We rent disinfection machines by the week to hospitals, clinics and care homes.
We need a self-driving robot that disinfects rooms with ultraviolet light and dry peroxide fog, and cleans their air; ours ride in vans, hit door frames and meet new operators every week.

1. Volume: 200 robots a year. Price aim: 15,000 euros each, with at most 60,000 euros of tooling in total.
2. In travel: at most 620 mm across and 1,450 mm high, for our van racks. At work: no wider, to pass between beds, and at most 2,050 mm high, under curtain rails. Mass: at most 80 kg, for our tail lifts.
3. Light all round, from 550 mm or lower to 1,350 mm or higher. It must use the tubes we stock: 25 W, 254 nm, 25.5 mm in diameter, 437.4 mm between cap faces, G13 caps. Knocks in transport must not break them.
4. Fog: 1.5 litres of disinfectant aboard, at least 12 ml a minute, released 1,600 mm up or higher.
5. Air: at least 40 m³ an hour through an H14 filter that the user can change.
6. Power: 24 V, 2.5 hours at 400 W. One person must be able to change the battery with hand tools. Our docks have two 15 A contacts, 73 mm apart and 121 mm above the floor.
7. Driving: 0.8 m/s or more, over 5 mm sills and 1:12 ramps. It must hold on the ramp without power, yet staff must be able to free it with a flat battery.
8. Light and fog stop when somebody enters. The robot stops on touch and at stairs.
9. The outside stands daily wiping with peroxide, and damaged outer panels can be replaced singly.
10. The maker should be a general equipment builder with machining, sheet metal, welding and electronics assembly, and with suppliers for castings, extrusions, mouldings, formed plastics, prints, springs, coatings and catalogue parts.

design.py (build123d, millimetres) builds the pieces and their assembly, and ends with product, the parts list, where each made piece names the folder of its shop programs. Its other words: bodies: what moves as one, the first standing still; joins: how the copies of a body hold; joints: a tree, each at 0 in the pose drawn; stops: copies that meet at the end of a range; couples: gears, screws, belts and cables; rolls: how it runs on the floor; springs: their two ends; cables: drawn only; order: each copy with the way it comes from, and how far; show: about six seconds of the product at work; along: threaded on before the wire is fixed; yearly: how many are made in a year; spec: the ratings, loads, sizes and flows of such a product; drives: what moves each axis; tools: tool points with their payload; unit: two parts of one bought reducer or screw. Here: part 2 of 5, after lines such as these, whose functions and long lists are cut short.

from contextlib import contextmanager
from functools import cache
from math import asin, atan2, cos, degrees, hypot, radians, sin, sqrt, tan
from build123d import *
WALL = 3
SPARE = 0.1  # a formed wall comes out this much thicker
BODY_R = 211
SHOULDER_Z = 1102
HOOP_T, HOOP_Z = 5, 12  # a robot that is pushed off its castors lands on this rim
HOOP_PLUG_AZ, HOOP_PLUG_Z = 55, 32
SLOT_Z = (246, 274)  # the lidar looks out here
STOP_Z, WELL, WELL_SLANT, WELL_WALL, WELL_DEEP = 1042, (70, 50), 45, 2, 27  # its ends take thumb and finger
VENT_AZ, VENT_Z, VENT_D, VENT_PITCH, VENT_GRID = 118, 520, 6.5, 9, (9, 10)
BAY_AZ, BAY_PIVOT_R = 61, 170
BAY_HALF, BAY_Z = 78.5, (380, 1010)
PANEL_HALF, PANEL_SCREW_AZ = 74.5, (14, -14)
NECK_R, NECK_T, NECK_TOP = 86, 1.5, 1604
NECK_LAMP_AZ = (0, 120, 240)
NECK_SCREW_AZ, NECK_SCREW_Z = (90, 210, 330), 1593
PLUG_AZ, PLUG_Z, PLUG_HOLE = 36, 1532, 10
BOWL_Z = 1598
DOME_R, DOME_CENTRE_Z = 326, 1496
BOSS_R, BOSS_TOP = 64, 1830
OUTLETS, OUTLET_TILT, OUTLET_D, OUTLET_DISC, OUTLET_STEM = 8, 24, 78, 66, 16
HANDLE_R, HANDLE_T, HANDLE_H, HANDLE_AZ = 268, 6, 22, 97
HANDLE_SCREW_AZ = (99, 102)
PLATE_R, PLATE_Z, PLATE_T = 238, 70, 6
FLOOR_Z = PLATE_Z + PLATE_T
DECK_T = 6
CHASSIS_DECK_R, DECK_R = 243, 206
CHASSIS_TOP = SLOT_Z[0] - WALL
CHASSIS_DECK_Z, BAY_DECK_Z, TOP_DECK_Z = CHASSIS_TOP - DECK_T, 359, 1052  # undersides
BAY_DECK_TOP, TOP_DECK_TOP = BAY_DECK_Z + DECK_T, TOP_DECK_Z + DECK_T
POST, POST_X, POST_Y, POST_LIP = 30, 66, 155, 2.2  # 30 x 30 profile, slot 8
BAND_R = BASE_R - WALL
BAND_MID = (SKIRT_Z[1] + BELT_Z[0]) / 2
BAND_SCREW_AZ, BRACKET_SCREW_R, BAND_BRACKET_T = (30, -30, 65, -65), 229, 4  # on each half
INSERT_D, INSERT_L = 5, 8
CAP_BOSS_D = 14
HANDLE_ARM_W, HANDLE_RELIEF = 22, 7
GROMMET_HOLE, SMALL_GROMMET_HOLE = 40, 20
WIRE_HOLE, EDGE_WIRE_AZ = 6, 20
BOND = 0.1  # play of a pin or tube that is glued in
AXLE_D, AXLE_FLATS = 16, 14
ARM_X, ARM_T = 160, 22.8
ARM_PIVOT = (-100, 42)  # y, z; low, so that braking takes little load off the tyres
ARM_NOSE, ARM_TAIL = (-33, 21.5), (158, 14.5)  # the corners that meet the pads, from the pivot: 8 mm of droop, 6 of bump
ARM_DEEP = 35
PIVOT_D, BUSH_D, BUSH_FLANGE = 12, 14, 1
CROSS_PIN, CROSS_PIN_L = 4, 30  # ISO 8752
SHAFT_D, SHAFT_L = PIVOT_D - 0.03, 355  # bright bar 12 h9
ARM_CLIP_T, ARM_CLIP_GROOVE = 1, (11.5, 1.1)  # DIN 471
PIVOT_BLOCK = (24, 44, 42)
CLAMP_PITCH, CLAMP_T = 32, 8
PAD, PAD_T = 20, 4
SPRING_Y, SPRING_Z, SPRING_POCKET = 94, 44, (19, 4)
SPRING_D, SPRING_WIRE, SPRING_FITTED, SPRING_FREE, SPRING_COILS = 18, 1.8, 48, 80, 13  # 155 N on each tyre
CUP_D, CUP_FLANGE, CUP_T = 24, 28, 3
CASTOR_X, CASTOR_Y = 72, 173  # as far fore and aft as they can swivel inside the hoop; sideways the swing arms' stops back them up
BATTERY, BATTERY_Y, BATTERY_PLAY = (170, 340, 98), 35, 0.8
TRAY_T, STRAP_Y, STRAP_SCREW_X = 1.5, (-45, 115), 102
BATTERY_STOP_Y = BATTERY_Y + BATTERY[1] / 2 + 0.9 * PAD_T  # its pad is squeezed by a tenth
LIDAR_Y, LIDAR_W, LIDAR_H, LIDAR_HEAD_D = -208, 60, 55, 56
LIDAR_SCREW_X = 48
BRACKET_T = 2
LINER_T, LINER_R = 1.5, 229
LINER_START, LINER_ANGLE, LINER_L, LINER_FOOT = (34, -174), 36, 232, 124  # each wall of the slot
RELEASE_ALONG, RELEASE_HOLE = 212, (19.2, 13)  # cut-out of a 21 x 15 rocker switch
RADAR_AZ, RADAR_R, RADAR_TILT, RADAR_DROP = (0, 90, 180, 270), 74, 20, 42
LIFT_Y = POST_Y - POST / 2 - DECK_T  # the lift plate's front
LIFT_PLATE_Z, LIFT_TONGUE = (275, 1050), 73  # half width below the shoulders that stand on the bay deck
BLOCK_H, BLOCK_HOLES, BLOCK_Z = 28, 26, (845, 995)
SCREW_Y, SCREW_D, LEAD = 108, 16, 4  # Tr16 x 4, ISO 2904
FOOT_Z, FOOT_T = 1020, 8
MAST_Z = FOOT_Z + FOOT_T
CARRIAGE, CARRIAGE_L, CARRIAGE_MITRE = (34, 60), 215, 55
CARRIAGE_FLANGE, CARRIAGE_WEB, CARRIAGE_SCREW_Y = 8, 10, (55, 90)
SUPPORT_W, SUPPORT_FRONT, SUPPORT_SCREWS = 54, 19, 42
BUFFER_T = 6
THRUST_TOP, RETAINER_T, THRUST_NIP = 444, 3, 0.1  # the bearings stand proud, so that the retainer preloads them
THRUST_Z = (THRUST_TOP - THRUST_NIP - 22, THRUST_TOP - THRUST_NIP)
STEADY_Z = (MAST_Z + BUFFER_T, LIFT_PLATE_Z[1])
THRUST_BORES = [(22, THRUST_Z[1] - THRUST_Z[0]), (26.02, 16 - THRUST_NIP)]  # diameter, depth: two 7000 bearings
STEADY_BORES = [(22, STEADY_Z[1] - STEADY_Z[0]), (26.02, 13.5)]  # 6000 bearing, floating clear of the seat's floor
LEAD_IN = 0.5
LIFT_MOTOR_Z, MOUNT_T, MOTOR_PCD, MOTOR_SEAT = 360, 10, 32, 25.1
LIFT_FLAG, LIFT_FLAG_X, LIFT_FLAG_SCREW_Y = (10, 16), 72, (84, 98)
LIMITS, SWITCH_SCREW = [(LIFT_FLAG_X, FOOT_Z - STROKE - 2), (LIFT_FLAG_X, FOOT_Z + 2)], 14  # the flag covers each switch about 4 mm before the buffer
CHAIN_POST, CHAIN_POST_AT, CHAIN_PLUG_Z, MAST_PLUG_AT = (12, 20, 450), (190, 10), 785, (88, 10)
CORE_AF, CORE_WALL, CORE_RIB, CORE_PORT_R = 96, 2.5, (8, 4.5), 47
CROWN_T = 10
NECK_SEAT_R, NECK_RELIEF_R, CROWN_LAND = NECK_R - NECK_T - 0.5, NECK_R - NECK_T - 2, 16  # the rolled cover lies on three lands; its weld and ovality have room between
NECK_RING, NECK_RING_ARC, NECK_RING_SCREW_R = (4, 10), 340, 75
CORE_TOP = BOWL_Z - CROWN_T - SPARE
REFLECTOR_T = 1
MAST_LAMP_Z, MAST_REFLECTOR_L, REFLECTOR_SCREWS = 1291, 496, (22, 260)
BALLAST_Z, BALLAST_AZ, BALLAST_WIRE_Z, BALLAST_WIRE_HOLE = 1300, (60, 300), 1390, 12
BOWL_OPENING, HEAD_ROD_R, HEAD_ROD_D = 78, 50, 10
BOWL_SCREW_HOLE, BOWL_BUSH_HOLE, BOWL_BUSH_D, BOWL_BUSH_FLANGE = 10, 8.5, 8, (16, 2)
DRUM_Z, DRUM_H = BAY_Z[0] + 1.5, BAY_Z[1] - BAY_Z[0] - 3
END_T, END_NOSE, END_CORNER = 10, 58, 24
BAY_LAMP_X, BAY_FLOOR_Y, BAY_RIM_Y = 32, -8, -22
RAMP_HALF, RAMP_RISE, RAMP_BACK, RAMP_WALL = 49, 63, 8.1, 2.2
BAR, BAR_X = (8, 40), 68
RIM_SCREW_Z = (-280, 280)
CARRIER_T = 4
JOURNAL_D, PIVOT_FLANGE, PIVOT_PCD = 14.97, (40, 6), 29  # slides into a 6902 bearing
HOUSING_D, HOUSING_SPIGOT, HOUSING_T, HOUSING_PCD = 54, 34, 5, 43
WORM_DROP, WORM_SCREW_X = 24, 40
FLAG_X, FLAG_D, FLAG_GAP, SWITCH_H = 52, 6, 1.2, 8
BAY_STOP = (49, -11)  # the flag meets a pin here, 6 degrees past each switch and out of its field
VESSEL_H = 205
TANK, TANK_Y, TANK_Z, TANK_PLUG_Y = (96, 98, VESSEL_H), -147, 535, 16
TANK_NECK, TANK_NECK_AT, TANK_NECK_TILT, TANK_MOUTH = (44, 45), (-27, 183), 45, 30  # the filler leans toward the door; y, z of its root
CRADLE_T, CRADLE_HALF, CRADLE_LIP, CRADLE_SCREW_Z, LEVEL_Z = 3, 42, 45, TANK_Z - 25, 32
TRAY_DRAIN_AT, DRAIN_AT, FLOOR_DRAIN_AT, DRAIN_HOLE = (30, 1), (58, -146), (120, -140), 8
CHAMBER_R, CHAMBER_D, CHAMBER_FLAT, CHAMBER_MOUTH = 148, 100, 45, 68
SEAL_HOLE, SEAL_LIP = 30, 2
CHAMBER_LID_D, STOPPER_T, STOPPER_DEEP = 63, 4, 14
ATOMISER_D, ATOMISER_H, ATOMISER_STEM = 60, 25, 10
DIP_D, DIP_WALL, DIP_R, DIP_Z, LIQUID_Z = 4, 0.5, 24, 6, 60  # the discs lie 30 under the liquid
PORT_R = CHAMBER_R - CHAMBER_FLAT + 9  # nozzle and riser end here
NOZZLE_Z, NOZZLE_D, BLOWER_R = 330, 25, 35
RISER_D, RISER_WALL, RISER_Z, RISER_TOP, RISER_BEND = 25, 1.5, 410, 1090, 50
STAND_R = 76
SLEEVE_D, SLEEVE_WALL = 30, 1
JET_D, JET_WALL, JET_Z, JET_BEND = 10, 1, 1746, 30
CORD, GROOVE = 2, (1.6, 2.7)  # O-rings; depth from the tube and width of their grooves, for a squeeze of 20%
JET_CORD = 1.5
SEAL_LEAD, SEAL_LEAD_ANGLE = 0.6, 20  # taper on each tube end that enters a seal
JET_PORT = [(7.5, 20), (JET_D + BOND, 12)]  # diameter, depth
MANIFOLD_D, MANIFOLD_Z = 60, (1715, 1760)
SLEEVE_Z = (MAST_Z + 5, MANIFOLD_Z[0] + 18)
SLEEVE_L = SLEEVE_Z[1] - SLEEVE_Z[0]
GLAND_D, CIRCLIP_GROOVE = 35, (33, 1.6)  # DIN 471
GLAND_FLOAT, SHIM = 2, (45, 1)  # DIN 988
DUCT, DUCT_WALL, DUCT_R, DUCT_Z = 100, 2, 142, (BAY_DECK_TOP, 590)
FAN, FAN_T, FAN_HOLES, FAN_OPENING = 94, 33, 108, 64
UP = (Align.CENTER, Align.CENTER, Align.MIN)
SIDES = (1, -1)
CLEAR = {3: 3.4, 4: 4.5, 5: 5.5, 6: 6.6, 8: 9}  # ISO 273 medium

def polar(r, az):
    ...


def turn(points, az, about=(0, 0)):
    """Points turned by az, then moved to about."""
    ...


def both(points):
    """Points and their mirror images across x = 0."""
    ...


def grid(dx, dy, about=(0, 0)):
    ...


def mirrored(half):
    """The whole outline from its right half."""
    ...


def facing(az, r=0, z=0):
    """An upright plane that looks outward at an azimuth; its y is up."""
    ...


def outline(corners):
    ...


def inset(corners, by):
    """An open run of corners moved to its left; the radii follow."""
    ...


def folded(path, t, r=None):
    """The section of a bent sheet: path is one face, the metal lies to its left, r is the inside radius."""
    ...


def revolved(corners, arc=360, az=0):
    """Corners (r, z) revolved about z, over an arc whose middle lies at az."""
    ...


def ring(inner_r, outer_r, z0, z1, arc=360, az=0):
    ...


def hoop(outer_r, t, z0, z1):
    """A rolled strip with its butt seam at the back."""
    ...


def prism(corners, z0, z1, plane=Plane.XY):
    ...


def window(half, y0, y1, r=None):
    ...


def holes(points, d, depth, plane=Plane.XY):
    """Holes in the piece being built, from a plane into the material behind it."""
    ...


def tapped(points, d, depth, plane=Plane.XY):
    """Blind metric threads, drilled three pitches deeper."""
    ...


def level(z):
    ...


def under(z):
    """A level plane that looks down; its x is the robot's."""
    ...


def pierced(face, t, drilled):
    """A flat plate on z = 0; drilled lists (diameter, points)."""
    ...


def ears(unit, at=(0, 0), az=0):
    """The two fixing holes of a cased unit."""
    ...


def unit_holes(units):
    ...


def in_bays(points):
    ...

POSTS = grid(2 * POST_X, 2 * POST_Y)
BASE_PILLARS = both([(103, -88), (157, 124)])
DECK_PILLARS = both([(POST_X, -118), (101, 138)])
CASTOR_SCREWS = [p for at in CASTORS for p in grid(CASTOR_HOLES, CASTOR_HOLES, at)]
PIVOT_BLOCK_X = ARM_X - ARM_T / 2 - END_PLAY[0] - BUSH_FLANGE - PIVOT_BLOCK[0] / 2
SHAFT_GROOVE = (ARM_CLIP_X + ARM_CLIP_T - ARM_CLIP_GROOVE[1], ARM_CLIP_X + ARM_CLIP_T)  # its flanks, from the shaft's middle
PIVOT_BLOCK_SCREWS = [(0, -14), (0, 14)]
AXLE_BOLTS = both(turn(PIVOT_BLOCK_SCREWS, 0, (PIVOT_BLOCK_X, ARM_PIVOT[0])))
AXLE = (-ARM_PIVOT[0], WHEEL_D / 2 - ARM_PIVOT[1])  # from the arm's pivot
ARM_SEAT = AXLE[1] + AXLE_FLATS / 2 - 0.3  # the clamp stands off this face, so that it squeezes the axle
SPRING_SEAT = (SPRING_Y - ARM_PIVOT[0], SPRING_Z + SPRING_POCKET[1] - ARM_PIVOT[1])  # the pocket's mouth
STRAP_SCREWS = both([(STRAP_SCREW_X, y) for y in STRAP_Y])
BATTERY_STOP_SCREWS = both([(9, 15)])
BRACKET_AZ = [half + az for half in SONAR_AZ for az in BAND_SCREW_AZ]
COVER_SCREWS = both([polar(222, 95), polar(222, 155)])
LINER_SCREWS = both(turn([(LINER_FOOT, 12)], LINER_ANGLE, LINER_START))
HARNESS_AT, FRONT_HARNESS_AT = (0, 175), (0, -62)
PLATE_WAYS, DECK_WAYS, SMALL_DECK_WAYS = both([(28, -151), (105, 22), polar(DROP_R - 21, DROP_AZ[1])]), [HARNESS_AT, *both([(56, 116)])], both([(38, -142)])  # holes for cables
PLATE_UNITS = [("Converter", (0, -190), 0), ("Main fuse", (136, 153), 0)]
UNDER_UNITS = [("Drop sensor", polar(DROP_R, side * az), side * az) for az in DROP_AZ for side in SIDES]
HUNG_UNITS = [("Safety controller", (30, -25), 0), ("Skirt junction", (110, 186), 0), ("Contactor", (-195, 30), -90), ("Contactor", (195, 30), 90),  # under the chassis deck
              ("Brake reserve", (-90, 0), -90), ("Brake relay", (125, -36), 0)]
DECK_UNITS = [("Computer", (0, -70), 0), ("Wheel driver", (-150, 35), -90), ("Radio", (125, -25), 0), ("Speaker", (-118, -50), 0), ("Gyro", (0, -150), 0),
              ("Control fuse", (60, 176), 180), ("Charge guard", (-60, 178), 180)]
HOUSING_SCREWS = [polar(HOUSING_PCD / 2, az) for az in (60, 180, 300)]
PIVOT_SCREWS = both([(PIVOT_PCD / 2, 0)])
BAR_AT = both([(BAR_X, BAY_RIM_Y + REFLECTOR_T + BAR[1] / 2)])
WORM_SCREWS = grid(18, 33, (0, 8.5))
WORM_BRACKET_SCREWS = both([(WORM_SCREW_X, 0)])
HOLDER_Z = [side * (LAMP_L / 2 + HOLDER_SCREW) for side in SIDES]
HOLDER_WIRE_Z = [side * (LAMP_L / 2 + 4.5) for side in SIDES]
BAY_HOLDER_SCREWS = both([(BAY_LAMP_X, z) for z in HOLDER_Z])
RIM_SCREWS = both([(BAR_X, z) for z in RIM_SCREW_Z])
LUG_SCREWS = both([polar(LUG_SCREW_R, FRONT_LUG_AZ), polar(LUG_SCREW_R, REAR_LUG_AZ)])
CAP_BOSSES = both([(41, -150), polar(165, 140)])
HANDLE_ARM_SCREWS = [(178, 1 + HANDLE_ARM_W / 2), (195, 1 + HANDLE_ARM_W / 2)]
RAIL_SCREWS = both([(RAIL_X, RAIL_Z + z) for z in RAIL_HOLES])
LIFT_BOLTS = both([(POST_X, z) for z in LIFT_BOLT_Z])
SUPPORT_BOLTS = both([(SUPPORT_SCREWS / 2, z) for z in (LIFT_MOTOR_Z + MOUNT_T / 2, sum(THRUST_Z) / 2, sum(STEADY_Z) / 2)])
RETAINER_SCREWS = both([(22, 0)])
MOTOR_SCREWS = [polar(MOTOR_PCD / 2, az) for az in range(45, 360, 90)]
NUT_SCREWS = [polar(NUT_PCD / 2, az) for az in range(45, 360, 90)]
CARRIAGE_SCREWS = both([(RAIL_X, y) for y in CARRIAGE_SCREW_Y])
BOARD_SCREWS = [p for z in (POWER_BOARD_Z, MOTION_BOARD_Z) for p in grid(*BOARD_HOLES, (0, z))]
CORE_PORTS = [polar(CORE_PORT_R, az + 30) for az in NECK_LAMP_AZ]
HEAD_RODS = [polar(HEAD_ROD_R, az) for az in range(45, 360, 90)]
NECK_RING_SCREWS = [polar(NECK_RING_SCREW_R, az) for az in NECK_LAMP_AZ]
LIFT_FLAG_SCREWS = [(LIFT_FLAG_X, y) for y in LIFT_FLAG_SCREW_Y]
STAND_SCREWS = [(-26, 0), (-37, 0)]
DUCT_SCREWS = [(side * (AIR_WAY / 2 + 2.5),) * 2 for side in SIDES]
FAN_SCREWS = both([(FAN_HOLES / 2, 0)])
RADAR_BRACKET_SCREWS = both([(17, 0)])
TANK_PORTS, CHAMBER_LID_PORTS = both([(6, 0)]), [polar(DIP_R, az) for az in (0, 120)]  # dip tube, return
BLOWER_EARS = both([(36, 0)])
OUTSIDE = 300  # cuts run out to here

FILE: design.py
def make_cap_boss():
    with BuildPart() as part:
        Cylinder(CAP_BOSS_D / 2, SHOULDER_Z - WALL - TOP_DECK_TOP, align=UP)
        holes([(0, 0)], 2.8, 10, under(0))
    return part.part


def make_wiper():
    """A drip collar. It stands 2 off the neck, so that the plugs and the slots' edges pass."""
    return ring(NECK_R + 2, NECK_R + 16, 0, 3)


def handle_arm_plan():
    back = 1 + HANDLE_ARM_W
    with BuildSketch() as sketch:
        add(outline([(168, 1, 3), (250, 1, 20), (267, 22, 10), (266, 40), (262, 66), (240, 62, 3), (246, back, 9), (168, back, 3)]))
        with BuildSketch(mode=Mode.SUBTRACT):  # the handle's seat
            add(outline([polar(240, HANDLE_AZ - 0.1), polar(280, HANDLE_AZ - 0.1), polar(280, 110), polar(240, 110)]))
            Circle(HANDLE_R - HANDLE_T, mode=Mode.SUBTRACT)
            with Locations(polar(HANDLE_R - HANDLE_T + 2, HANDLE_AZ + 0.3)):  # corner relief
                Circle(HANDLE_RELIEF / 2)
    return sketch.face()


def make_handle_arm():
    with BuildPart() as part:
        add(prism(handle_arm_plan(), -HANDLE_H / 2, HANDLE_H / 2))
        holes(HANDLE_ARM_SCREWS, 6, HANDLE_H, level(HANDLE_H / 2))
        for az in HANDLE_SCREW_AZ:
            holes([(0, 0)], 5, 22, facing(az, HANDLE_R - HANDLE_T + 1))
    return part.part


def over_dome(r, high=0):
    """A corner at a radius from an outlet's axis, so high over the dome."""
    return (r, sqrt(DOME_R**2 - r**2) - DOME_R + high)


OUTLET_R, DISC_R = OUTLET_D / 2, OUTLET_DISC / 2
OUTLET_TOP = [over_dome(OUTLET_R), (*over_dome(OUTLET_R - 0.1, 2), 0.8), (*over_dome(DISC_R, 2), 0.8), (DISC_R - 0.2, 6, 2), (14, 6, 2), (11, 4, 2), (6, 4, 0.8), (5, 7), (2.5, 7)]
JET_GAP = 8  # from the jet tube's end to the dome's outside
JET_RING_SEAT = (JET_D / 2 + 0.8 * JET_CORD, -16)  # r, z


def make_outlet():
    stem, bore, (seat, z) = OUTLET_STEM / 2, JET_D / 2 + 0.15, JET_RING_SEAT
    return revolved([*OUTLET_TOP, (2.7, 4), (bore - 0.1, 2), (bore + 0.1, z), (seat, z), (seat + 0.05, -19.4), (seat + 0.35, -20), (stem - 0.6, -20), (stem - 0.22, -18),
                     (stem, 2, 0.4), (12, 2, 2), (15, 3.5, 2), (DISC_R - 2.6, 3.5, 0.8), over_dome(DISC_R - 2.4)])


# ---- Chassis
def make_base_plate():
    well = [(174, -76, 4), (250, -76), (250, 76), (174, 76, 4), (174, 42, 4), (144, 42, 4), (144, 12, 3), (120, 12, 4), (120, -12, 4), (144, -12, 3), (144, -42, 4), (174, -42, 4)]
    with BuildSketch() as sketch:
        Circle(PLATE_R)
        for side in SIDES:
            add(outline([(side * x, *rest) for x, *rest in well]), mode=Mode.SUBTRACT)
    return pierced(sketch.face(), PLATE_T, [
        (6, CASTOR_SCREWS), (CLEAR[8], BASE_PILLARS), (CLEAR[6], AXLE_BOLTS), (CUP_D + 0.5, both([(ARM_X, SPRING_Y)])),
        (5, STRAP_SCREWS + turn(BATTERY_STOP_SCREWS, 0, (0, BATTERY_STOP_Y)) + [polar(BRACKET_SCREW_R, az) for az in BRACKET_AZ]),
        (SMALL_GROMMET_HOLE, PLATE_WAYS), (DRAIN_HOLE, [FLOOR_DRAIN_AT]), *unit_holes(PLATE_UNITS + UNDER_UNITS)])


def make_base_hoop():
    with BuildPart() as part:
        add(hoop(PLATE_R + HOOP_T, HOOP_T, 0, FLOOR_Z - HOOP_Z))
        for side in SIDES:
            holes([(0, HOOP_PLUG_Z - HOOP_Z)], PLUG_HOLE, 2 * HOOP_T, facing(side * HOOP_PLUG_AZ, PLATE_R + HOOP_T + 1))
    return part.part


def swing_arm_outline():
    (nose_x, back), (spring_x, seat) = ARM_NOSE, SPRING_SEAT
    belly, tip = back - ARM_DEEP, spring_x + 12
    return outline([ARM_NOSE, (nose_x, 8, 4), (-11, belly, 10), (AXLE[0] + 24, belly, 20), (tip, seat - 10, 3), (tip, seat), (ARM_TAIL[0] + 14, seat, 7), ARM_TAIL,
                    (AXLE[0] + 34, ARM_TAIL[1], 7), (AXLE[0] + 24, ARM_SEAT, 3), (AXLE[0] - 24, ARM_SEAT, 3), (AXLE[0] - 31, back, 7)])


def make_swing_arm():
    """Swings by itself on two bushes, under the base plate and away from the harness."""
    with BuildPart() as part:
        add(prism(swing_arm_outline(), -ARM_T / 2, ARM_T / 2))
        holes([(0, 0)], BUSH_D, ARM_T, level(ARM_T / 2))
        with Locations(AXLE):  # notch for the axle's flats
            Box(AXLE_D + 0.1, AXLE_FLATS, ARM_T, mode=Mode.SUBTRACT)
        tapped([(side * CLAMP_PITCH / 2 - AXLE[0], 0) for side in SIDES], 6, 13, facing(180, ARM_SEAT))
        holes([(-SPRING_SEAT[0], 0)], *SPRING_POCKET, facing(180, SPRING_SEAT[1]))
    return part.part


def make_cross_shaft():
    """Stands still, pinned in both pivot blocks; a swing arm turns on each end, behind a shim and a circlip."""
    with BuildPart() as part:
        Cylinder(SHAFT_D / 2, SHAFT_L)
        chamfer(part.edges().filter_by(GeomType.CIRCLE), LEAD_IN)
        for side in SIDES:
            add(ring(ARM_CLIP_GROOVE[0] / 2, PIVOT_D, *sorted(side * flank for flank in SHAFT_GROOVE)), mode=Mode.SUBTRACT)
        holes([(0, side * PIVOT_BLOCK_X) for side in SIDES], CROSS_PIN, PIVOT_D, facing(90, PIVOT_D / 2))
    return part.part


def make_pivot_block():
    """z = 0 lies against the base plate. The pin lies level, where its hole weakens the shaft least."""
    with BuildPart() as part:
        with BuildSketch():
            RectangleRounded(*PIVOT_BLOCK[:2], 3)
        extrude(amount=PIVOT_BLOCK[2])
        holes([(0, PLATE_Z - ARM_PIVOT[1])], PIVOT_D, PIVOT_BLOCK[0], facing(90, PIVOT_BLOCK[0] / 2))
        holes([(0, PLATE_Z - ARM_PIVOT[1])], CROSS_PIN, PIVOT_BLOCK[1], facing(0, PIVOT_BLOCK[1] / 2))
        tapped(PIVOT_BLOCK_SCREWS, 6, 13, under(0))
    return part.part


CUP_FLOOR = SPRING_Z + SPRING_FITTED - PLATE_Z
CUP_OUTSIDE = [(CUP_D / 2 - LEAD_IN, CUP_FLOOR + CUP_T), (CUP_D / 2, CUP_FLOOR + CUP_T - LEAD_IN), (CUP_D / 2, 0), (CUP_FLANGE / 2, 0), (CUP_FLANGE / 2, -CUP_T)]


def make_spring_cup():
    """Guides the wheel spring, which presses its flange against the base plate's underside."""
    bore = SPRING_POCKET[0] / 2
    return revolved([(0, CUP_FLOOR + CUP_T), *CUP_OUTSIDE, (bore, -CUP_T), (bore, CUP_FLOOR), (0, CUP_FLOOR)])


def make_axle_clamp():
    return pierced(outline(window(CLAMP_PITCH / 2 + 9, -10, 10, 3)), CLAMP_T, [(CLEAR[6], both([(CLAMP_PITCH / 2, 0)]))])


def make_stop_pad():
    return prism(window(PAD / 2, -PAD / 2, PAD / 2, 2), 0, PAD_T)


def make_wheel_spring():
    return ring(SPRING_D / 2 - SPRING_WIRE, SPRING_D / 2, 0, SPRING_FITTED)


def hat(half, brim, height, t):
    """The section of a hat, brim on y = 0; half and height are its inside."""
    return folded([(-brim, 0), (-half, 0), (-half, height), (half, height), (half, 0), (brim, 0)], t)


def make_battery_tray():
    """The battery slides in from the back, under the straps, as far as the lip."""
    front, rear = BATTERY_Y - BATTERY[1] / 2 - TRAY_T - 0.1, BATTERY_Y + BATTERY[1] / 2
    with BuildPart() as part:
        add(prism(folded([(front, 30), (front, 0), (rear, 0)], TRAY_T), -BATTERY[0] / 2, BATTERY[0] / 2, Plane.YZ))
        for y in STRAP_Y:
            add(prism(window(STRAP_SCREW_X + 9, y - 13, y + 13, 3), 0, TRAY_T))
        holes(STRAP_SCREWS, CLEAR[5], TRAY_T, level(TRAY_T))
        holes([(x, y) for x, y in CASTOR_SCREWS if y > 0 and abs(x) < CASTOR_X], 8, TRAY_T, level(TRAY_T))  # over the tips of the castors' screws
    return part.part


def make_battery_strap():
    with BuildPart() as part:
        add(prism(hat(BATTERY[0] / 2 + BATTERY_PLAY, STRAP_SCREW_X + 9, BATTERY[2] + BATTERY_PLAY, TRAY_T), -12, 12, Plane.XZ))
        holes(both([(STRAP_SCREW_X, 0)]), CLEAR[5], TRAY_T, level(TRAY_T))
    return part.part


def make_battery_stop():
    with BuildPart() as part:
        add(prism(folded([(0, 30), (0, 0), (23, 0)], BRACKET_T), -30, 30, Plane.YZ))
        holes(BATTERY_STOP_SCREWS, CLEAR[5], BRACKET_T, level(BRACKET_T))
    return part.part


def make_band_bracket():
    reach, high = BAND_R - WALL - 0.2 - BRACKET_SCREW_R, BAND_MID - FLOOR_Z
    with BuildPart() as part:
        add(prism(folded([(-reach, high + 10), (-reach, 0), (8, 0)], BAND_BRACKET_T), -10, 10, Plane.YZ))
        holes([(0, 0)], CLEAR[5], BAND_BRACKET_T, level(BAND_BRACKET_T))
        holes([(0, high)], 4, BAND_BRACKET_T, facing(0, reach))
    return part.part


def post_section():
    face = POST / 2
    slot = mirrored([(4, 6), (8.25, 10.25), (8.25, face - POST_LIP), (4.1, face - POST_LIP), (4.1, face + 1)])
    with BuildSketch() as sketch:
        RectangleRounded(POST, POST, 2)
        for az in range(0, 360, 90):
            add(outline(turn(slot, az)), mode=Mode.SUBTRACT)
        Circle(3.4, mode=Mode.SUBTRACT)
    return sketch.face()


def profile_length(length):
    """A length of the slotted profile, tapped M8 at both ends."""
    with BuildPart() as part:
        add(prism(post_section(), 0, length))
        for end in (under(0), level(length)):
            holes([(0, 0)], 8, 18, end)
    return part.part


def make_base_pillar():
    return profile_length(CHASSIS_DECK_Z - FLOOR_Z)


def make_deck_pillar():
    return profile_length(BAY_DECK_Z - CHASSIS_TOP)


def make_post():
    return profile_length(TOP_DECK_Z - BAY_DECK_TOP)


def make_chassis_deck():
    with BuildSketch() as sketch:
        Circle(CHASSIS_DECK_R)
        add(outline(window(LIDAR_W / 2 + 1, -260, LIDAR_Y + LIDAR_W / 2 + 1, 3)), mode=Mode.SUBTRACT)
    return pierced(sketch.face(), DECK_T, [
        (CLEAR[8], BASE_PILLARS + DECK_PILLARS), (4, COVER_SCREWS + LINER_SCREWS + both([(LIDAR_SCREW_X, LIDAR_Y)]) + turn(BLOWER_EARS, VENT_AZ, polar(BLOWER_R, VENT_AZ))),
        (GROMMET_HOLE, DECK_WAYS), (SMALL_GROMMET_HOLE, SMALL_DECK_WAYS), (52, [(0, SCREW_Y)]), (DRAIN_HOLE, [DRAIN_AT]), *unit_holes(DECK_UNITS + HUNG_UNITS)])


def make_bay_deck():
    back, side = LIFT_Y + DECK_T + 0.5, LIFT_TONGUE + 0.5
    duct_at = polar(DUCT_R, -VENT_AZ)
    with BuildSketch() as sketch:
        Circle(DECK_R)
        add(outline(mirrored([(53, 43, 3), (53, 91, 3), (65, 91, 3), (65, 122, 3), (side, 122, 3), (side, back), (28, back), (28, back + 6, 3)])), mode=Mode.SUBTRACT)  # the lift passes here
    return pierced(sketch.face(), DECK_T, [
        (CLEAR[8], POSTS + DECK_PILLARS), (HOUSING_SPIGOT + 0.2, in_bays([(0, 0)])), (3, in_bays(both([(FLAG_X, SWITCH_SCREW)]))),
        (4, in_bays(HOUSING_SCREWS + WORM_BRACKET_SCREWS) + LUG_SCREWS + turn(STAND_SCREWS, VENT_AZ, polar(STAND_R, VENT_AZ))),
        (CHAMBER_D + 3, [polar(CHAMBER_R, VENT_AZ)]), (GROMMET_HOLE, [HARNESS_AT, FRONT_HARNESS_AT]),
        (CLEAR[6], [CHAIN_POST_AT]), (3.9, turn(DUCT_SCREWS, -VENT_AZ, duct_at)), (FLAG_D + BOND, in_bays(both([BAY_STOP]))),
        (FAN_OPENING, [duct_at]), (4, turn(FAN_SCREWS, -VENT_AZ, duct_at)), (2 * DRAIN_HOLE, turn([TRAY_DRAIN_AT], 0, (0, TANK_Y)))])


def make_top_deck():
    with BuildSketch() as sketch:
        Circle(DECK_R)
        add(outline(window(WELL[0] / 2, -220, -160, 6)), mode=Mode.SUBTRACT)  # room for the stop button
        with Locations(*[Location(polar(BAY_PIVOT_R, side * BAY_AZ), side * BAY_AZ) for side in SIDES]):  # the drums' upper pivots slide in here
            Rectangle(20, 60, align=(Align.CENTER, Align.MAX), mode=Mode.SUBTRACT)
    return pierced(sketch.face(), DECK_T, [
        (2 * NECK_R + 8, [(0, 0)]), (CLEAR[8], POSTS), (HOUSING_SPIGOT + 0.2, in_bays([(0, 0)])), (4, in_bays(HOUSING_SCREWS) + LUG_SCREWS),
        (3.9, CAP_BOSSES), (CLEAR[6], both(HANDLE_ARM_SCREWS)), (GROMMET_HOLE, [HARNESS_AT]), (64, both([polar(150, 112)]))])


def make_lidar_bracket():
    with BuildPart() as part:
        add(prism(hat(LIDAR_W / 2 + 3, LIDAR_SCREW_X + 9, LIDAR_H - DECK_T, BRACKET_T), -20, 20, Plane.XZ))
        holes(both([(LIDAR_SCREW_X, 0)]), CLEAR[4], BRACKET_T, level(BRACKET_T))
        holes(both([(LIDAR_W / 3, 0)]), CLEAR[3], BRACKET_T, level(LIDAR_H - DECK_T + BRACKET_T))
    return part.part


RELEASE_FACE = Plane(Pos(LINER_START) * facing(LINER_ANGLE, 0, sum(SLOT_Z) / 2 - CHASSIS_TOP).location * Pos(RELEASE_ALONG, 0))


def make_slot_liner():
    """Roof and back walls of the lidar slot, standing on two feet."""
    roof, hem = SLOT_Z[1] - CHASSIS_TOP, WALL + 1.5
    wall = folded([(-6, roof), (0, roof), (0, hem)], LINER_T)
    foot = folded([(0, hem + 1), (0, 0), (20, 0)], LINER_T)
    edge = turn([(1.3, -4), (300, -4)], LINER_ANGLE, LINER_START)
    along = Plane(Pos(LINER_START) * facing(LINER_ANGLE + 90).location)
    with BuildPart() as part:
        add(prism(wall, 3, LINER_L - 4, along))
        add(prism(foot, LINER_FOOT - 12, LINER_FOOT + 12, along))
        mirror(about=Plane.YZ)
        add(prism(wall, -LINER_START[0] / 2, LINER_START[0] / 2, Plane.YZ.shift_origin((0, LINER_START[1], 0))))
        with BuildSketch(level(roof)):
            Circle(LINER_R)
            add(outline(mirrored([(edge[1][0], -OUTSIDE), *edge[::-1]])), mode=Mode.INTERSECT)
        extrude(amount=LINER_T)
        holes(LINER_SCREWS, CLEAR[4], LINER_T, level(LINER_T))
        with Locations(RELEASE_FACE.location):
            Box(*RELEASE_HOLE, 4 * LINER_T, mode=Mode.SUBTRACT)
    return part.part


# ---- Lift
def make_lift_plate():
    """Drawn lying: y is the height above the floor."""
    half, (foot, top) = POST_X + POST / 2, LIFT_PLATE_Z
    with BuildSketch() as sketch:
        add(outline(mirrored([(LIFT_TONGUE, foot, 4), (LIFT_TONGUE, BAY_DECK_TOP), (half, BAY_DECK_TOP), (half, top, 4)])))
        with Locations((0, 740)):
            with GridLocations(0, 180, 1, 3):
                SlotOverall(150, 44, rotation=90, mode=Mode.SUBTRACT)
    return pierced(sketch.face(), DECK_T, [(4, RAIL_SCREWS), (CLEAR[6], LIFT_BOLTS), (CLEAR[5], SUPPORT_BOLTS), (3, BOARD_SCREWS + turn(LIMITS, 0, (0, -SWITCH_SCREW)))])


def support_outline():
    return outline(mirrored([(SUPPORT_W / 2, -SUPPORT_FRONT, 6), (SUPPORT_W / 2, LIFT_Y - SCREW_Y)]))


def support(height, bores):
    """A block round the lead screw that is screwed to the lift plate; bores are (diameter, depth)."""
    with BuildPart() as part:
        add(prism(support_outline(), 0, height))
        for d, depth in bores:
            holes([(0, 0)], d, depth, level(height))
        chamfer(part.faces().sort_by(Axis.Z)[-1].inner_wires()[0].edges(), LEAD_IN)
        tapped(both([(SUPPORT_SCREWS / 2, height / 2)]), 5, 11.5, facing(180, LIFT_Y - SCREW_Y))
    return part.part


def make_thrust_block():
    height = THRUST_Z[1] - THRUST_Z[0]
    with BuildPart() as part:
        add(support(height, THRUST_BORES))
        tapped(RETAINER_SCREWS, 4, 9, level(height))
    return part.part


def make_steady_block():
    return support(STEADY_Z[1] - STEADY_Z[0], STEADY_BORES)


def make_motor_mount():
    with BuildPart() as part:
        add(support(MOUNT_T, [(MOTOR_SEAT, MOUNT_T)]))
        holes(MOTOR_SCREWS, CLEAR[4], MOUNT_T, level(MOUNT_T))
    return part.part


def make_bearing_retainer():
    return pierced(outline(window(SUPPORT_W / 2, -SUPPORT_FRONT, SUPPORT_FRONT, 6)), RETAINER_T, [(THRUST_BORES[0][0], [(0, 0)]), (CLEAR[4], RETAINER_SCREWS)])


def make_lift_buffer():
    return ring(SCREW_D / 2 + 3, 18, 0, BUFFER_T)


def carriage_section():
    """A tee; y = 0 lies on the rail blocks."""
    return outline(mirrored([(CARRIAGE_WEB / 2, -CARRIAGE[1], 1), (CARRIAGE_WEB / 2, -CARRIAGE_FLANGE, 2), (CARRIAGE[0] / 2, -CARRIAGE_FLANGE, 1), (CARRIAGE[0] / 2, 0, 1)]))


def make_carriage():
    with BuildPart() as part:
        add(prism(carriage_section(), -CARRIAGE_L - 1, 0))
        split(bisect_by=Plane((0, 0, -CARRIAGE_L), z_dir=(0, sin(radians(CARRIAGE_MITRE)), cos(radians(CARRIAGE_MITRE)))))
        holes([p for z in BLOCK_Z for p in grid(BLOCK_HOLES, BLOCK_HOLES, (0, z - FOOT_Z))], CLEAR[4], CARRIAGE_FLANGE, facing(180))
        tapped([(0, y - LIFT_Y + BLOCK_H) for y in CARRIAGE_SCREW_Y], 5, 14)
    return part.part


def make_mast_foot():
    x, y = MAST_PLUG_AT
    with BuildSketch() as sketch:
        Circle(NECK_R)
        add(outline(mirrored([(53, 40), (53, 104, 3), (SUPPORT_W / 2, 104, 3), (SUPPORT_W / 2, LIFT_Y - 3, 6)])))
        add(outline([(60, y - 10), (x + 30, y - 10, 3), (x + 30, y + 10, 3), (60, y + 10)]))
        add(outline([(45, 76), (LIFT_FLAG_X + 6, 76, 3), (LIFT_FLAG_X + 6, 104, 3), (45, 104)]))
    return pierced(sketch.face(), FOOT_T, [
        (GLAND_D + 2 * GLAND_FLOAT, [(0, 0)]), (28.2, [(0, SCREW_Y)]), (5, turn(NUT_SCREWS, 0, (0, SCREW_Y))), (CLEAR[5], CARRIAGE_SCREWS + CORE_PORTS),
        (16, [polar(34, az - 20) for az in NECK_LAMP_AZ] + [polar(66, az) for az in BALLAST_AZ]), (3, ears("Chain plug", MAST_PLUG_AT) + LIFT_FLAG_SCREWS),
        (4, NECK_RING_SCREWS)])


def make_lift_flag():
    """A steel vane on the mast foot, which passes over the faces of the lift's two switches."""
    (wide, high), face = LIFT_FLAG, LIFT_Y - SWITCH_H - FLAG_GAP
    with BuildPart() as part:
        add(prism(folded([(face, BRACKET_T - high), (face, BRACKET_T), (LIFT_FLAG_SCREW_Y[0] - 7, BRACKET_T)], BRACKET_T), -wide / 2, wide / 2, Plane.YZ))
        with BuildSketch():  # slots, to set the gap
            with Locations(*[(0, y) for y in LIFT_FLAG_SCREW_Y]):
                SlotCenterToCenter(2, CLEAR[3], rotation=90)
        extrude(amount=BRACKET_T, mode=Mode.SUBTRACT)
    return part.part

def make_chain_post():
    with BuildPart() as part:
        Box(*CHAIN_POST, align=UP)
        tapped([(0, 0)], 6, 13, under(0))
        holes(ears("Chain plug", (0, CHAIN_PLUG_Z - BAY_DECK_TOP), 90), 3, CHAIN_POST[0], facing(-90, CHAIN_POST[0] / 2))
    return part.part


# ---- Mast and head
def core_section():
    with BuildSketch() as sketch:
        RegularPolygon(CORE_AF / 2, 6, major_radius=False)
        fillet(sketch.vertices(), 3)
        RegularPolygon(CORE_AF / 2 - CORE_WALL, 6, major_radius=False, mode=Mode.SUBTRACT)
        with PolarLocations((CORE_AF - CORE_RIB[1]) / 2, 6, start_angle=30):  # ribs for the threads
            Rectangle(*CORE_RIB[::-1])
        with PolarLocations((CORE_AF - CORE_RIB[1]) / 2, len(NECK_LAMP_AZ), start_angle=-90):
            with GridLocations(0, REFLECTOR_SCREWS[0], 1, 2):
                Rectangle(*CORE_RIB[::-1])
        with Locations(*CORE_PORTS):
            Circle(6)
            Circle(2.1, mode=Mode.SUBTRACT)
    return sketch.face()


def make_mast_core():
    with BuildPart() as part:
        add(prism(core_section(), 0, CORE_TOP - MAST_Z))
        for top in (14, CORE_TOP - MAST_Z):
            holes(CORE_PORTS, 5, 14, level(top))
        for az in NECK_LAMP_AZ:
            holes([(0, MAST_LAMP_Z - MAST_Z + z) for z in HOLDER_Z] + grid(*REFLECTOR_SCREWS, (0, MAST_LAMP_Z - MAST_Z)), 3, CORE_RIB[1], facing(az, CORE_AF / 2))
            holes([(0, MAST_LAMP_Z - MAST_Z + z) for z in HOLDER_WIRE_Z], WIRE_HOLE, CORE_RIB[1], facing(az, CORE_AF / 2))
        for az in BALLAST_AZ:
            holes([(0, BALLAST_WIRE_Z - MAST_Z)], BALLAST_WIRE_HOLE, CORE_RIB[1], facing(az, CORE_AF / 2))
            holes(ears("Ballast", (0, BALLAST_Z - MAST_Z), 90), 3, CORE_RIB[1], facing(az, CORE_AF / 2))
    return part.part


def make_mast_reflector():
    with BuildPart() as part:
        add(prism(folded([(35, -26.5), (17, 0), (-17, 0), (-35, -26.5)], REFLECTOR_T), -MAST_REFLECTOR_L / 2, MAST_REFLECTOR_L / 2))
        holes([(0, z) for z in HOLDER_Z] + grid(*REFLECTOR_SCREWS), CLEAR[3], REFLECTOR_T, facing(180))
        holes([(0, z) for z in HOLDER_WIRE_Z], WIRE_HOLE, REFLECTOR_T, facing(180))
    return part.part


def make_mast_crown():
    with BuildPart() as part:
        with BuildSketch():
            Circle(NECK_RELIEF_R)
            with Locations(*[Rot(0, 0, az) for az in NECK_SCREW_AZ]):
                Rectangle(CROWN_LAND, NECK_R, align=(Align.CENTER, Align.MAX))
            Circle(NECK_SEAT_R, mode=Mode.INTERSECT)
        extrude(amount=CROWN_T)
        for d, points in ((SLEEVE_D + 0.4, [(0, 0)]), (14, [polar(31, az) for az in range(0, 360, 90)]), (CLEAR[5], CORE_PORTS), (5, HEAD_RODS)):
            holes(points, d, CROWN_T, level(CROWN_T))
        for az in NECK_SCREW_AZ:
            tapped([(0, NECK_SCREW_Z - CORE_TOP)], 4, 10, facing(az, NECK_SEAT_R))
    return part.part


def make_neck_ring():
    """A tapered spigot that centres the neck cover on the mast foot; it is open behind the cover's weld."""
    r, (t, high) = NECK_SEAT_R, NECK_RING
    with BuildPart() as part:
        add(revolved([(r - t, 0), (r, 0), (r, high / 2), (r - t / 2, high), (r - t, high)], NECK_RING_ARC))
        with BuildSketch():
            with Locations(*[Location(p, az) for p, az in zip(NECK_RING_SCREWS, NECK_LAMP_AZ)]):
                RectangleRounded(12, 14, 2)
        extrude(amount=t)
        holes(NECK_RING_SCREWS, CLEAR[4], t, level(t))
    return part.part


BOWL_BUSH = [(BOWL_BUSH_D / 2 - LEAD_IN, -WALL - SPARE), (BOWL_BUSH_D / 2, LEAD_IN - WALL - SPARE), (BOWL_BUSH_D / 2, 0), (BOWL_BUSH_FLANGE[0] / 2, 0),
             (BOWL_BUSH_FLANGE[0] / 2, BOWL_BUSH_FLANGE[1])]


def make_bowl_bush():
    """Carries a head rod's preload through the bowl to the crown; its flange only holds the bowl down."""
    return revolved([(CLEAR[5] / 2, BOWL_BUSH[0][1]), *BOWL_BUSH, (CLEAR[5] / 2, BOWL_BUSH[-1][1])])


def make_head_rod():
    length = BOSS_TOP - BOWL_Z - 2 * WALL - BOWL_BUSH_FLANGE[1]
    with BuildPart() as part:
        with BuildSketch():
            RegularPolygon(HEAD_ROD_D / 2, 6, major_radius=False)
        extrude(amount=length)
        for end in (under(0), level(length)):
            tapped([(0, 0)], 5, 15, end)
    return part.part


RADAR_PLACES = [facing(az, RADAR_R).location * Rot(RADAR_TILT, 0, 0) * Pos(0, -RADAR_DROP, BRACKET_T) * Rot(0, 0, 90) for az in RADAR_AZ]


def make_radar_bracket():
    """Holds four radars outside the rods and under the jet tubes; they look out and down through the bowl."""
    tip = turn([(0, -RADAR_DROP - 24)], -RADAR_TILT, (RADAR_R, 0))[0]
    section = folded(mirrored([tip, (RADAR_R, 0)])[::-1], BRACKET_T)
    with BuildPart() as part:
        for plane in (Plane.XZ, Plane.YZ):
            add(prism(section, -9, 9, plane))
        holes(RADAR_BRACKET_SCREWS, CLEAR[3], BRACKET_T, level(BRACKET_T))
        for place in RADAR_PLACES:
            holes(ears("Presence radar"), 3, BRACKET_T, Plane(place))
    return part.part


# ---- Bay drums
def end_plate_outline():
    with BuildSketch() as sketch:
        with Locations((0, -BAY_PIVOT_R)):
            Circle(BODY_R - WALL)
        add(outline(window(PANEL_HALF - 0.5, -END_CORNER, 60)), mode=Mode.INTERSECT)
    return sketch.face()


def panel_seats(r):
    """Where the panel's screws enter an end plate, at a radius of the body; each place looks outward."""
    return [Pos(0, -BAY_PIVOT_R) * facing(180 + az, r, END_T / 2).location for az in PANEL_SCREW_AZ]


def make_end_plate():
    """z = 0 is its outer face."""
    with BuildPart() as part:
        add(pierced(end_plate_outline(), END_T, [(12, [(0, 0)]), (CLEAR[4], PIVOT_SCREWS + BAR_AT), (FLAG_D + BOND, both([(FLAG_X, 0)]))]))
        holes(BAR_AT, 8, 4, level(4))
        for seat in panel_seats(BODY_R - WALL):
            holes([(0, 0)], INSERT_D, INSERT_L + 2, Plane(seat))
    return part.part


def bowed(half, side, crown):
    """A plan with a bowed front that lies so far out at its sides and its crown."""
    with BuildSketch() as sketch:
        with BuildLine():
            arc = ThreePointArc((-half, -side), (0, -crown), (half, -side))
            Polyline(arc @ 1, (half, 0), (-half, 0), arc @ 0)
        make_face()
    return sketch.face()


def ramp_body(wall):
    with BuildPart() as slope:
        for z, side, crown in ((END_T / 2, 41, END_NOSE), (END_T + RAMP_RISE + 1, 11.5, 12.5)):
            with BuildSketch(level(z)):
                add(bowed(RAMP_HALF + 1, side - 1.2 * wall, crown - 0.5 - 1.2 * wall))
        loft()
        with BuildSketch(facing(0, RAMP_BACK)):
            add(outline(window(RAMP_HALF - wall, 0, END_T + RAMP_RISE - wall)))
        extrude(amount=END_NOSE, taper=1.5, mode=Mode.INTERSECT)
    with BuildPart() as part:
        with BuildSketch(facing(0, RAMP_BACK)):  # the lip
            add(outline(window(PANEL_HALF - 1 - wall, wall - 0.2, END_T + 0.6 - wall)))
        extrude(amount=END_NOSE, taper=1)
        add(prism(bowed(PANEL_HALF, END_CORNER + 2.5 - 1.4 * wall, END_NOSE - wall), -1, END_T + 1), mode=Mode.INTERSECT)
        add(slope.part)
    return part.part


def ramp_step():
    """The end plate's room."""
    return prism([(-END_CORNER, -1), (-END_CORNER, END_T + 0.4), (0, END_T + 1), (0, -1)], -BAY_HALF, BAY_HALF, Plane.YZ)


def make_bay_ramp():
    """Closes each end of the lamp recess, and carries the round lip that stands out of the body."""
    with BuildPart() as part:
        add(ramp_body(0))
        add(ramp_body(RAMP_WALL), mode=Mode.SUBTRACT)
        add(ramp_step(), mode=Mode.SUBTRACT)
    return part.part


def make_bay_bar():
    length = DRUM_H - 2 * END_T
    with BuildPart() as part:
        Box(*BAR, length)
        for end in (under(-length / 2), level(length / 2)):
            tapped([(0, 0)], 4, 12, end)
        tapped([(0, z) for z in RIM_SCREW_Z], 3, 7, facing(0, BAR[1] / 2))
    return part.part


def make_bay_reflector():
    half = DRUM_H / 2 - END_T - 0.5
    with BuildPart() as part:
        add(prism(folded(mirrored([(0.5 - PANEL_HALF, BAY_RIM_Y), (-60, BAY_RIM_Y), (-50, BAY_FLOOR_Y)]), REFLECTOR_T), -half, half))
        holes(BAY_HOLDER_SCREWS + RIM_SCREWS, CLEAR[3], 30, facing(180))
        holes(both([(BAY_LAMP_X, z) for z in HOLDER_WIRE_Z]), WIRE_HOLE, 30, facing(180))
    return part.part


def make_lamp_carrier():
    z, x = HOLDER_Z[0], BAY_LAMP_X + 10
    return pierced(outline(mirrored([(x, -z - 8, 3), (x, -z + 8, 3), (12, -z + 8, 6), (12, z - 8, 6), (x, z - 8, 3), (x, z + 8, 3)])), CARRIER_T, [(3, BAY_HOLDER_SCREWS + ears("Ballast", az=90))])


def pivot_profile(shoulder, end):
    """Outside of a drum pivot from its tip back to its pilot; z = 0 lies on the end plate."""
    r, (flange, t) = JOURNAL_D / 2, PIVOT_FLANGE
    return [(r - 0.5, end), (r, end - 0.5), (r, shoulder), (9, shoulder), (9, t), (flange / 2, t), (flange / 2, 0), (5.95, 0), (5.95, -3.5), (5.45, -4)]


LOWER_PIVOT = pivot_profile(DRUM_Z - BAY_DECK_TOP - HOUSING_T, DRUM_Z - BAY_DECK_Z + WORM_DROP - 5)
UPPER_PIVOT = pivot_profile(TOP_DECK_TOP - 2.5 - DRUM_Z - DRUM_H, TOP_DECK_TOP + 7 - DRUM_Z - DRUM_H)
SET_SCREW_Z, WIRE_BORE, SHAFT_BORE = BAY_DECK_Z - WORM_DROP + 10, 8.5, (6.05, 12)


def make_lower_pivot():
    tip, tail = LOWER_PIVOT[0][1], LOWER_PIVOT[-1][1]
    with BuildPart() as part:
        add(revolved([(0, tip), *LOWER_PIVOT, (0, tail)]))
        holes([(0, 0)], *SHAFT_BORE, level(tip))
        holes(PIVOT_SCREWS, 4, PIVOT_FLANGE[1], under(0))
        holes([(0, DRUM_Z - SET_SCREW_Z)], 4, JOURNAL_D / 2, facing(0, JOURNAL_D / 2))
    return part.part


def make_upper_pivot():
    with BuildPart() as part:
        add(revolved([(WIRE_BORE / 2, UPPER_PIVOT[0][1]), *UPPER_PIVOT, (WIRE_BORE / 2, UPPER_PIVOT[-1][1])]))
        holes(PIVOT_SCREWS, 4, PIVOT_FLANGE[1], under(0))
    return part.part


HOUSING_OUTSIDE = [(HOUSING_D / 2 - 0.5, HOUSING_T), (HOUSING_D / 2, HOUSING_T - 0.5), (HOUSING_D / 2, 0), (HOUSING_SPIGOT / 2, 0), (HOUSING_SPIGOT / 2, -3.5), (HOUSING_SPIGOT / 2 - 0.5, -4)]
HOUSING_BORE = [(14.5, HOUSING_T), (14.02, HOUSING_T - 0.5), (14.02, HOUSING_T - 7), (12, HOUSING_T - 7), (12, -4)]  # 6902 bearing, in retaining compound


def make_bearing_housing():
    with BuildPart() as part:
        add(revolved(HOUSING_OUTSIDE + HOUSING_BORE[::-1]))
        holes(HOUSING_SCREWS, CLEAR[4], HOUSING_T, level(HOUSING_T))
    return part.part


def make_worm_bracket():
    with BuildPart() as part:
        add(prism(hat(25, WORM_SCREW_X + 8, WORM_DROP - BRACKET_T, BRACKET_T), -32, 16, Plane.XZ))
        holes(WORM_BRACKET_SCREWS, CLEAR[4], BRACKET_T, level(BRACKET_T))
        holes(WORM_SCREWS, CLEAR[3], BRACKET_T, level(WORM_DROP))
        holes([(0, 0)], 11, BRACKET_T, level(WORM_DROP))
    return part.part


# ---- Fog
FILLER = Pos(0, *TANK_NECK_AT) * Rot(TANK_NECK_TILT, 0, 0) * Pos(0, 0, TANK_NECK[1])


def tank_body(wall):
    r, root = TANK_NECK[0] / 2 - wall, -TANK_NECK[1]
    with BuildPart() as part:
        with Locations((0, 0, wall)):
            Box(*[size - 2 * wall for size in TANK], align=UP)
        fillet(part.edges(), 14 - wall)
        with Locations(FILLER):
            add(revolved([(0, root), (r, root), (r, -wall, 5 - wall), (0, -wall)]))
        fillet(part.edges(Select.NEW), 3 + wall)
    return part.part


def make_reservoir():
    """1.5 litres under the filler."""
    with BuildPart() as part:
        add(tank_body(0))
        holes([(0, 0)], TANK_MOUTH, 2 * WALL, Plane(FILLER))
        holes([(0, TANK_PLUG_Y)], SEAL_HOLE, 2 * WALL, level(VESSEL_H))
        add(tank_body(WALL), mode=Mode.SUBTRACT)
    return part.part


NIPPLE_THREAD, PORT_BORE = (5, 6.2), 4.2  # diameter, depth
DIP_TOP = VESSEL_H + SEAL_LIP + STOPPER_T - 8


def stopper_outside(d):
    """From its top down; z = 0 lies on the seal."""
    r = d / 2
    return [(r + 4, STOPPER_T), (r + 4, 0), (r, 0), (r, 2 - STOPPER_DEEP), (r - 1, -STOPPER_DEEP)]


def stopper(d, ports, stem=None):
    """Each port takes a hose fitting from above, and a dip tube from below."""
    with BuildPart() as part:
        add(revolved([(0, STOPPER_T), *stopper_outside(d), (0, -STOPPER_DEEP)]))
        holes(ports, PORT_BORE, STOPPER_T + STOPPER_DEEP, level(STOPPER_T))
        holes(ports, *NIPPLE_THREAD, level(STOPPER_T))
        if stem:
            holes([(0, 0)], stem + BOND, STOPPER_T + STOPPER_DEEP, level(STOPPER_T))
    return part.part


def make_tank_plug():
    return stopper(RISER_D, TANK_PORTS)


def make_chamber_lid():
    return stopper(CHAMBER_LID_D, CHAMBER_LID_PORTS, ATOMISER_STEM)


def make_dip_tube():
    return ring(DIP_D / 2 - DIP_WALL, DIP_D / 2, DIP_Z, DIP_TOP)


def make_level_tube():
    """The pump draws off all that rises above its end."""
    return ring(DIP_D / 2 - DIP_WALL, DIP_D / 2, LIQUID_Z, DIP_TOP)


CRADLE_END = TANK[1] / 2 + 1.5 + CRADLE_T


def make_cradle():
    """z = 0 is the face that the reservoir stands on. Two ears lie on the posts' front faces."""
    end, face = CRADLE_END, -POST_Y - POST / 2 - TANK_Y - CRADLE_T
    with BuildPart() as part:
        add(prism(folded([(-end, CRADLE_LIP), (-end, -CRADLE_T), (end, -CRADLE_T), (end, CRADLE_LIP)], CRADLE_T), -CRADLE_HALF, CRADLE_HALF, Plane.YZ))
        add(prism(window(POST_X, face - 19, face - 6), -CRADLE_T, 0))
        for side in SIDES:
            add(prism(folded([(face - 19, -CRADLE_T), (face, -CRADLE_T), (face, -38)], CRADLE_T), side * POST_X - 13, side * POST_X + 13, Plane.YZ))
        add(prism(window(26, 12, CRADLE_LIP + 5, 4), -CRADLE_T, 0, facing(180, end)), mode=Mode.SUBTRACT)  # keeps the steel away from the level sensor
        holes(both([(POST_X, CRADLE_SCREW_Z - TANK_Z)]), CLEAR[6], CRADLE_T, facing(0, -face))
        holes(ears("Dosing pump"), 3, CRADLE_T)
    return part.part


def make_sensor_bridge():
    """Spans the notch in the cradle's lip, and holds the level sensor against the reservoir's wall."""
    return prism(window(CRADLE_HALF - 1, -12, 12, 3), 0, WALL)


def make_drip_tray():
    with BuildPart() as part:
        for wall, floor, mode in ((0, 0, Mode.ADD), (1.6, WALL, Mode.SUBTRACT)):
            with BuildSketch(level(floor)):
                RectangleRounded(TANK[0] + 2 - 2 * wall, TANK[1] + 2 - 2 * wall, 8 - wall)
            extrude(amount=30, mode=mode)
        holes([TRAY_DRAIN_AT], DRAIN_HOLE, WALL, level(WALL))
    return part.part


def chamber_body(wall):
    """A bath with room above it in which the large drops fall back, and a flat for the seals."""
    r = CHAMBER_D / 2
    with BuildPart() as part:
        add(revolved(inset([(0, 0), (r, 0, 9), (r, VESSEL_H, 9), (0, VESSEL_H)], wall)))
        flat = inset([(CHAMBER_D, VESSEL_H), (-CHAMBER_FLAT, VESSEL_H, 6), (-CHAMBER_FLAT, 0, 6), (CHAMBER_D, 0)], wall)
        add(prism(flat, -CHAMBER_D, CHAMBER_D, Plane.YZ), mode=Mode.INTERSECT)
    return part.part


CHAMBER_PORTS = [NOZZLE_Z - CHASSIS_TOP, RISER_Z - CHASSIS_TOP]


def make_fog_chamber():
    """No opening lies under the liquid."""
    with BuildPart() as part:
        add(chamber_body(0))
        holes([(0, z) for z in CHAMBER_PORTS], SEAL_HOLE, WALL + 1, facing(0, CHAMBER_FLAT))
        holes([(0, 0)], CHAMBER_MOUTH, WALL + 1, level(VESSEL_H))
        add(chamber_body(WALL), mode=Mode.SUBTRACT)
    return part.part


def make_chamber_collar():
    return ring(CHAMBER_D / 2 - 0.3, CHAMBER_D / 2 + 7, 0, 5)


NOZZLE_L, NOZZLE_BORE = 44, 14
NOZZLE_OUTSIDE = [(NOZZLE_D / 2 - LEAD_IN, NOZZLE_L), (NOZZLE_D / 2, NOZZLE_L - LEAD_IN), (NOZZLE_D / 2, LEAD_IN), (NOZZLE_D / 2 - LEAD_IN, 0)]


def make_fog_nozzle():
    """Leads the air that carries the fog off into the chamber, above the liquid."""
    return revolved([(NOZZLE_BORE / 2, NOZZLE_L), *NOZZLE_OUTSIDE, (NOZZLE_BORE / 2, 0)])


def seal_lead(d, z=0, out=1):
    """The corners (r, z) of the taper on a tube's end that lies at z and looks along out."""
    return [(d / 2 - SEAL_LEAD, z), (d / 2, z - out * SEAL_LEAD / tan(radians(SEAL_LEAD_ANGLE)))]


def bent_tube(d, wall, corners, radius, tapered):
    """A tube along three corners (r, z) in the plane x = 0, with r toward the front; tapered lists the corners that enter a seal."""
    points, (tip, root) = [Vector(0, -r, z) for r, z in corners], seal_lead(d)
    with BuildPart() as part:
        with BuildLine() as path:
            FilletPolyline(*points, radius=radius)
        with BuildSketch(Plane(points[0], x_dir=(1, 0, 0), z_dir=points[0] - points[1])):
            Circle(d / 2)
            Circle(d / 2 - wall, mode=Mode.SUBTRACT)
        sweep(path=path.line)
        with Locations(*[Plane(points[k], x_dir=(1, 0, 0), z_dir=points[k] - points[1]) for k in tapered]):
            add(revolved([tip, root, (d, root[1]), (d, 0)]), mode=Mode.SUBTRACT)
    return part.part


RISER_PATH = [(PORT_R, 0), (0, 0), (0, RISER_TOP - RISER_Z)]
JET_TIP = (DOME_R - JET_GAP) * sin(radians(OUTLET_TILT)), DOME_CENTRE_Z + (DOME_R - JET_GAP) * cos(radians(OUTLET_TILT)) - JET_Z
JET_CORNERS = [(MANIFOLD_D / 2 - JET_PORT[1][1], 0), (JET_TIP[0] - JET_TIP[1] * tan(radians(OUTLET_TILT)), 0), JET_TIP]
JET_PATH = turn([(r - JET_TIP[0], z - JET_TIP[1]) for r, z in JET_CORNERS], OUTLET_TILT)  # from its tip, with z along the outlet


def make_riser():
    return bent_tube(RISER_D, RISER_WALL, RISER_PATH, RISER_BEND, (0, 2))


def make_jet_tube():
    return bent_tube(JET_D, JET_WALL, JET_PATH, JET_BEND, (2,))


def make_riser_stand():
    """The riser lies in a rubber seal here as in the chamber, so that it can follow the gland."""
    high, r = RISER_Z - BAY_DECK_TOP, SEAL_HOLE / 2 + 5
    with BuildPart() as part:
        add(prism([(-43, 0), (8, 0), (8, high - 28), (r, high - 14), (r, high + r, 14), (-r, high + r, 14), (-r, high - 14), (-16, high - 28), (-16, 6, 3), (-43, 6)], -5, 5, Plane.XZ))
        holes([(0, high)], SEAL_HOLE, 10, facing(0, 5))
        holes([(0, high)], SEAL_HOLE + 4, 10 - WALL, facing(0, 5))
        holes(STAND_SCREWS, CLEAR[4], 6, level(6))
    return part.part


SLEEVE_SEAT = (SLEEVE_D + BOND) / 2
CIRCLIP_TOP = -FOOT_T - SHIM[1] - 0.3  # the gland stays free to slide on the foot
CIRCLIP_Z = CIRCLIP_TOP - CIRCLIP_GROOVE[1]
GLAND_END, GLAND_RING_Z, MANIFOLD_RING_Z, GRUB_Z = CIRCLIP_Z - 4, -2, 12, 6
GLAND_OUTSIDE = [(23, 19), (23.5, 18.5), (23.5, 0), (GLAND_D / 2, 0), (GLAND_D / 2, GLAND_END + 0.5), (GLAND_D / 2 - 0.5, GLAND_END)]
GLAND_BORE = [(SLEEVE_SEAT + 0.5, 19), (SLEEVE_SEAT, 18), (SLEEVE_SEAT, SLEEVE_Z[0] - MAST_Z), (RISER_D / 2 + 0.15, SLEEVE_Z[0] - MAST_Z),
              (RISER_D / 2 + 0.15, GLAND_END + 6), (RISER_D / 2 + GLAND_FLOAT + 1, GLAND_END)]  # the funnel finds the riser wherever the gland floats


def ring_groove(tube_d, z):
    return ring(tube_d / 2, tube_d / 2 + GROOVE[0], z, z + GROOVE[1])


def make_gland():
    """Carries the sleeve, and slides on the riser with an O-ring. It floats in the mast foot: only the rails guide."""
    with BuildPart() as part:
        add(revolved(GLAND_OUTSIDE + GLAND_BORE[::-1]))
        add(ring_groove(RISER_D, GLAND_RING_Z), mode=Mode.SUBTRACT)
        add(ring(CIRCLIP_GROOVE[0] / 2, GLAND_D, CIRCLIP_Z, CIRCLIP_TOP), mode=Mode.SUBTRACT)
    return part.part


def make_sleeve():
    bore = SLEEVE_D / 2 - SLEEVE_WALL
    return revolved([(bore, 0), (bore, SLEEVE_L), *seal_lead(SLEEVE_D, SLEEVE_L), (SLEEVE_D / 2, 0)])


MANIFOLD_H = MANIFOLD_Z[1] - MANIFOLD_Z[0]
MANIFOLD_BORE = [(SLEEVE_SEAT + 0.5, 0), (SLEEVE_SEAT, 1), (SLEEVE_SEAT, SLEEVE_Z[1] - MANIFOLD_Z[0]), (14, SLEEVE_Z[1] - MANIFOLD_Z[0]), (14, MANIFOLD_H - 8)]
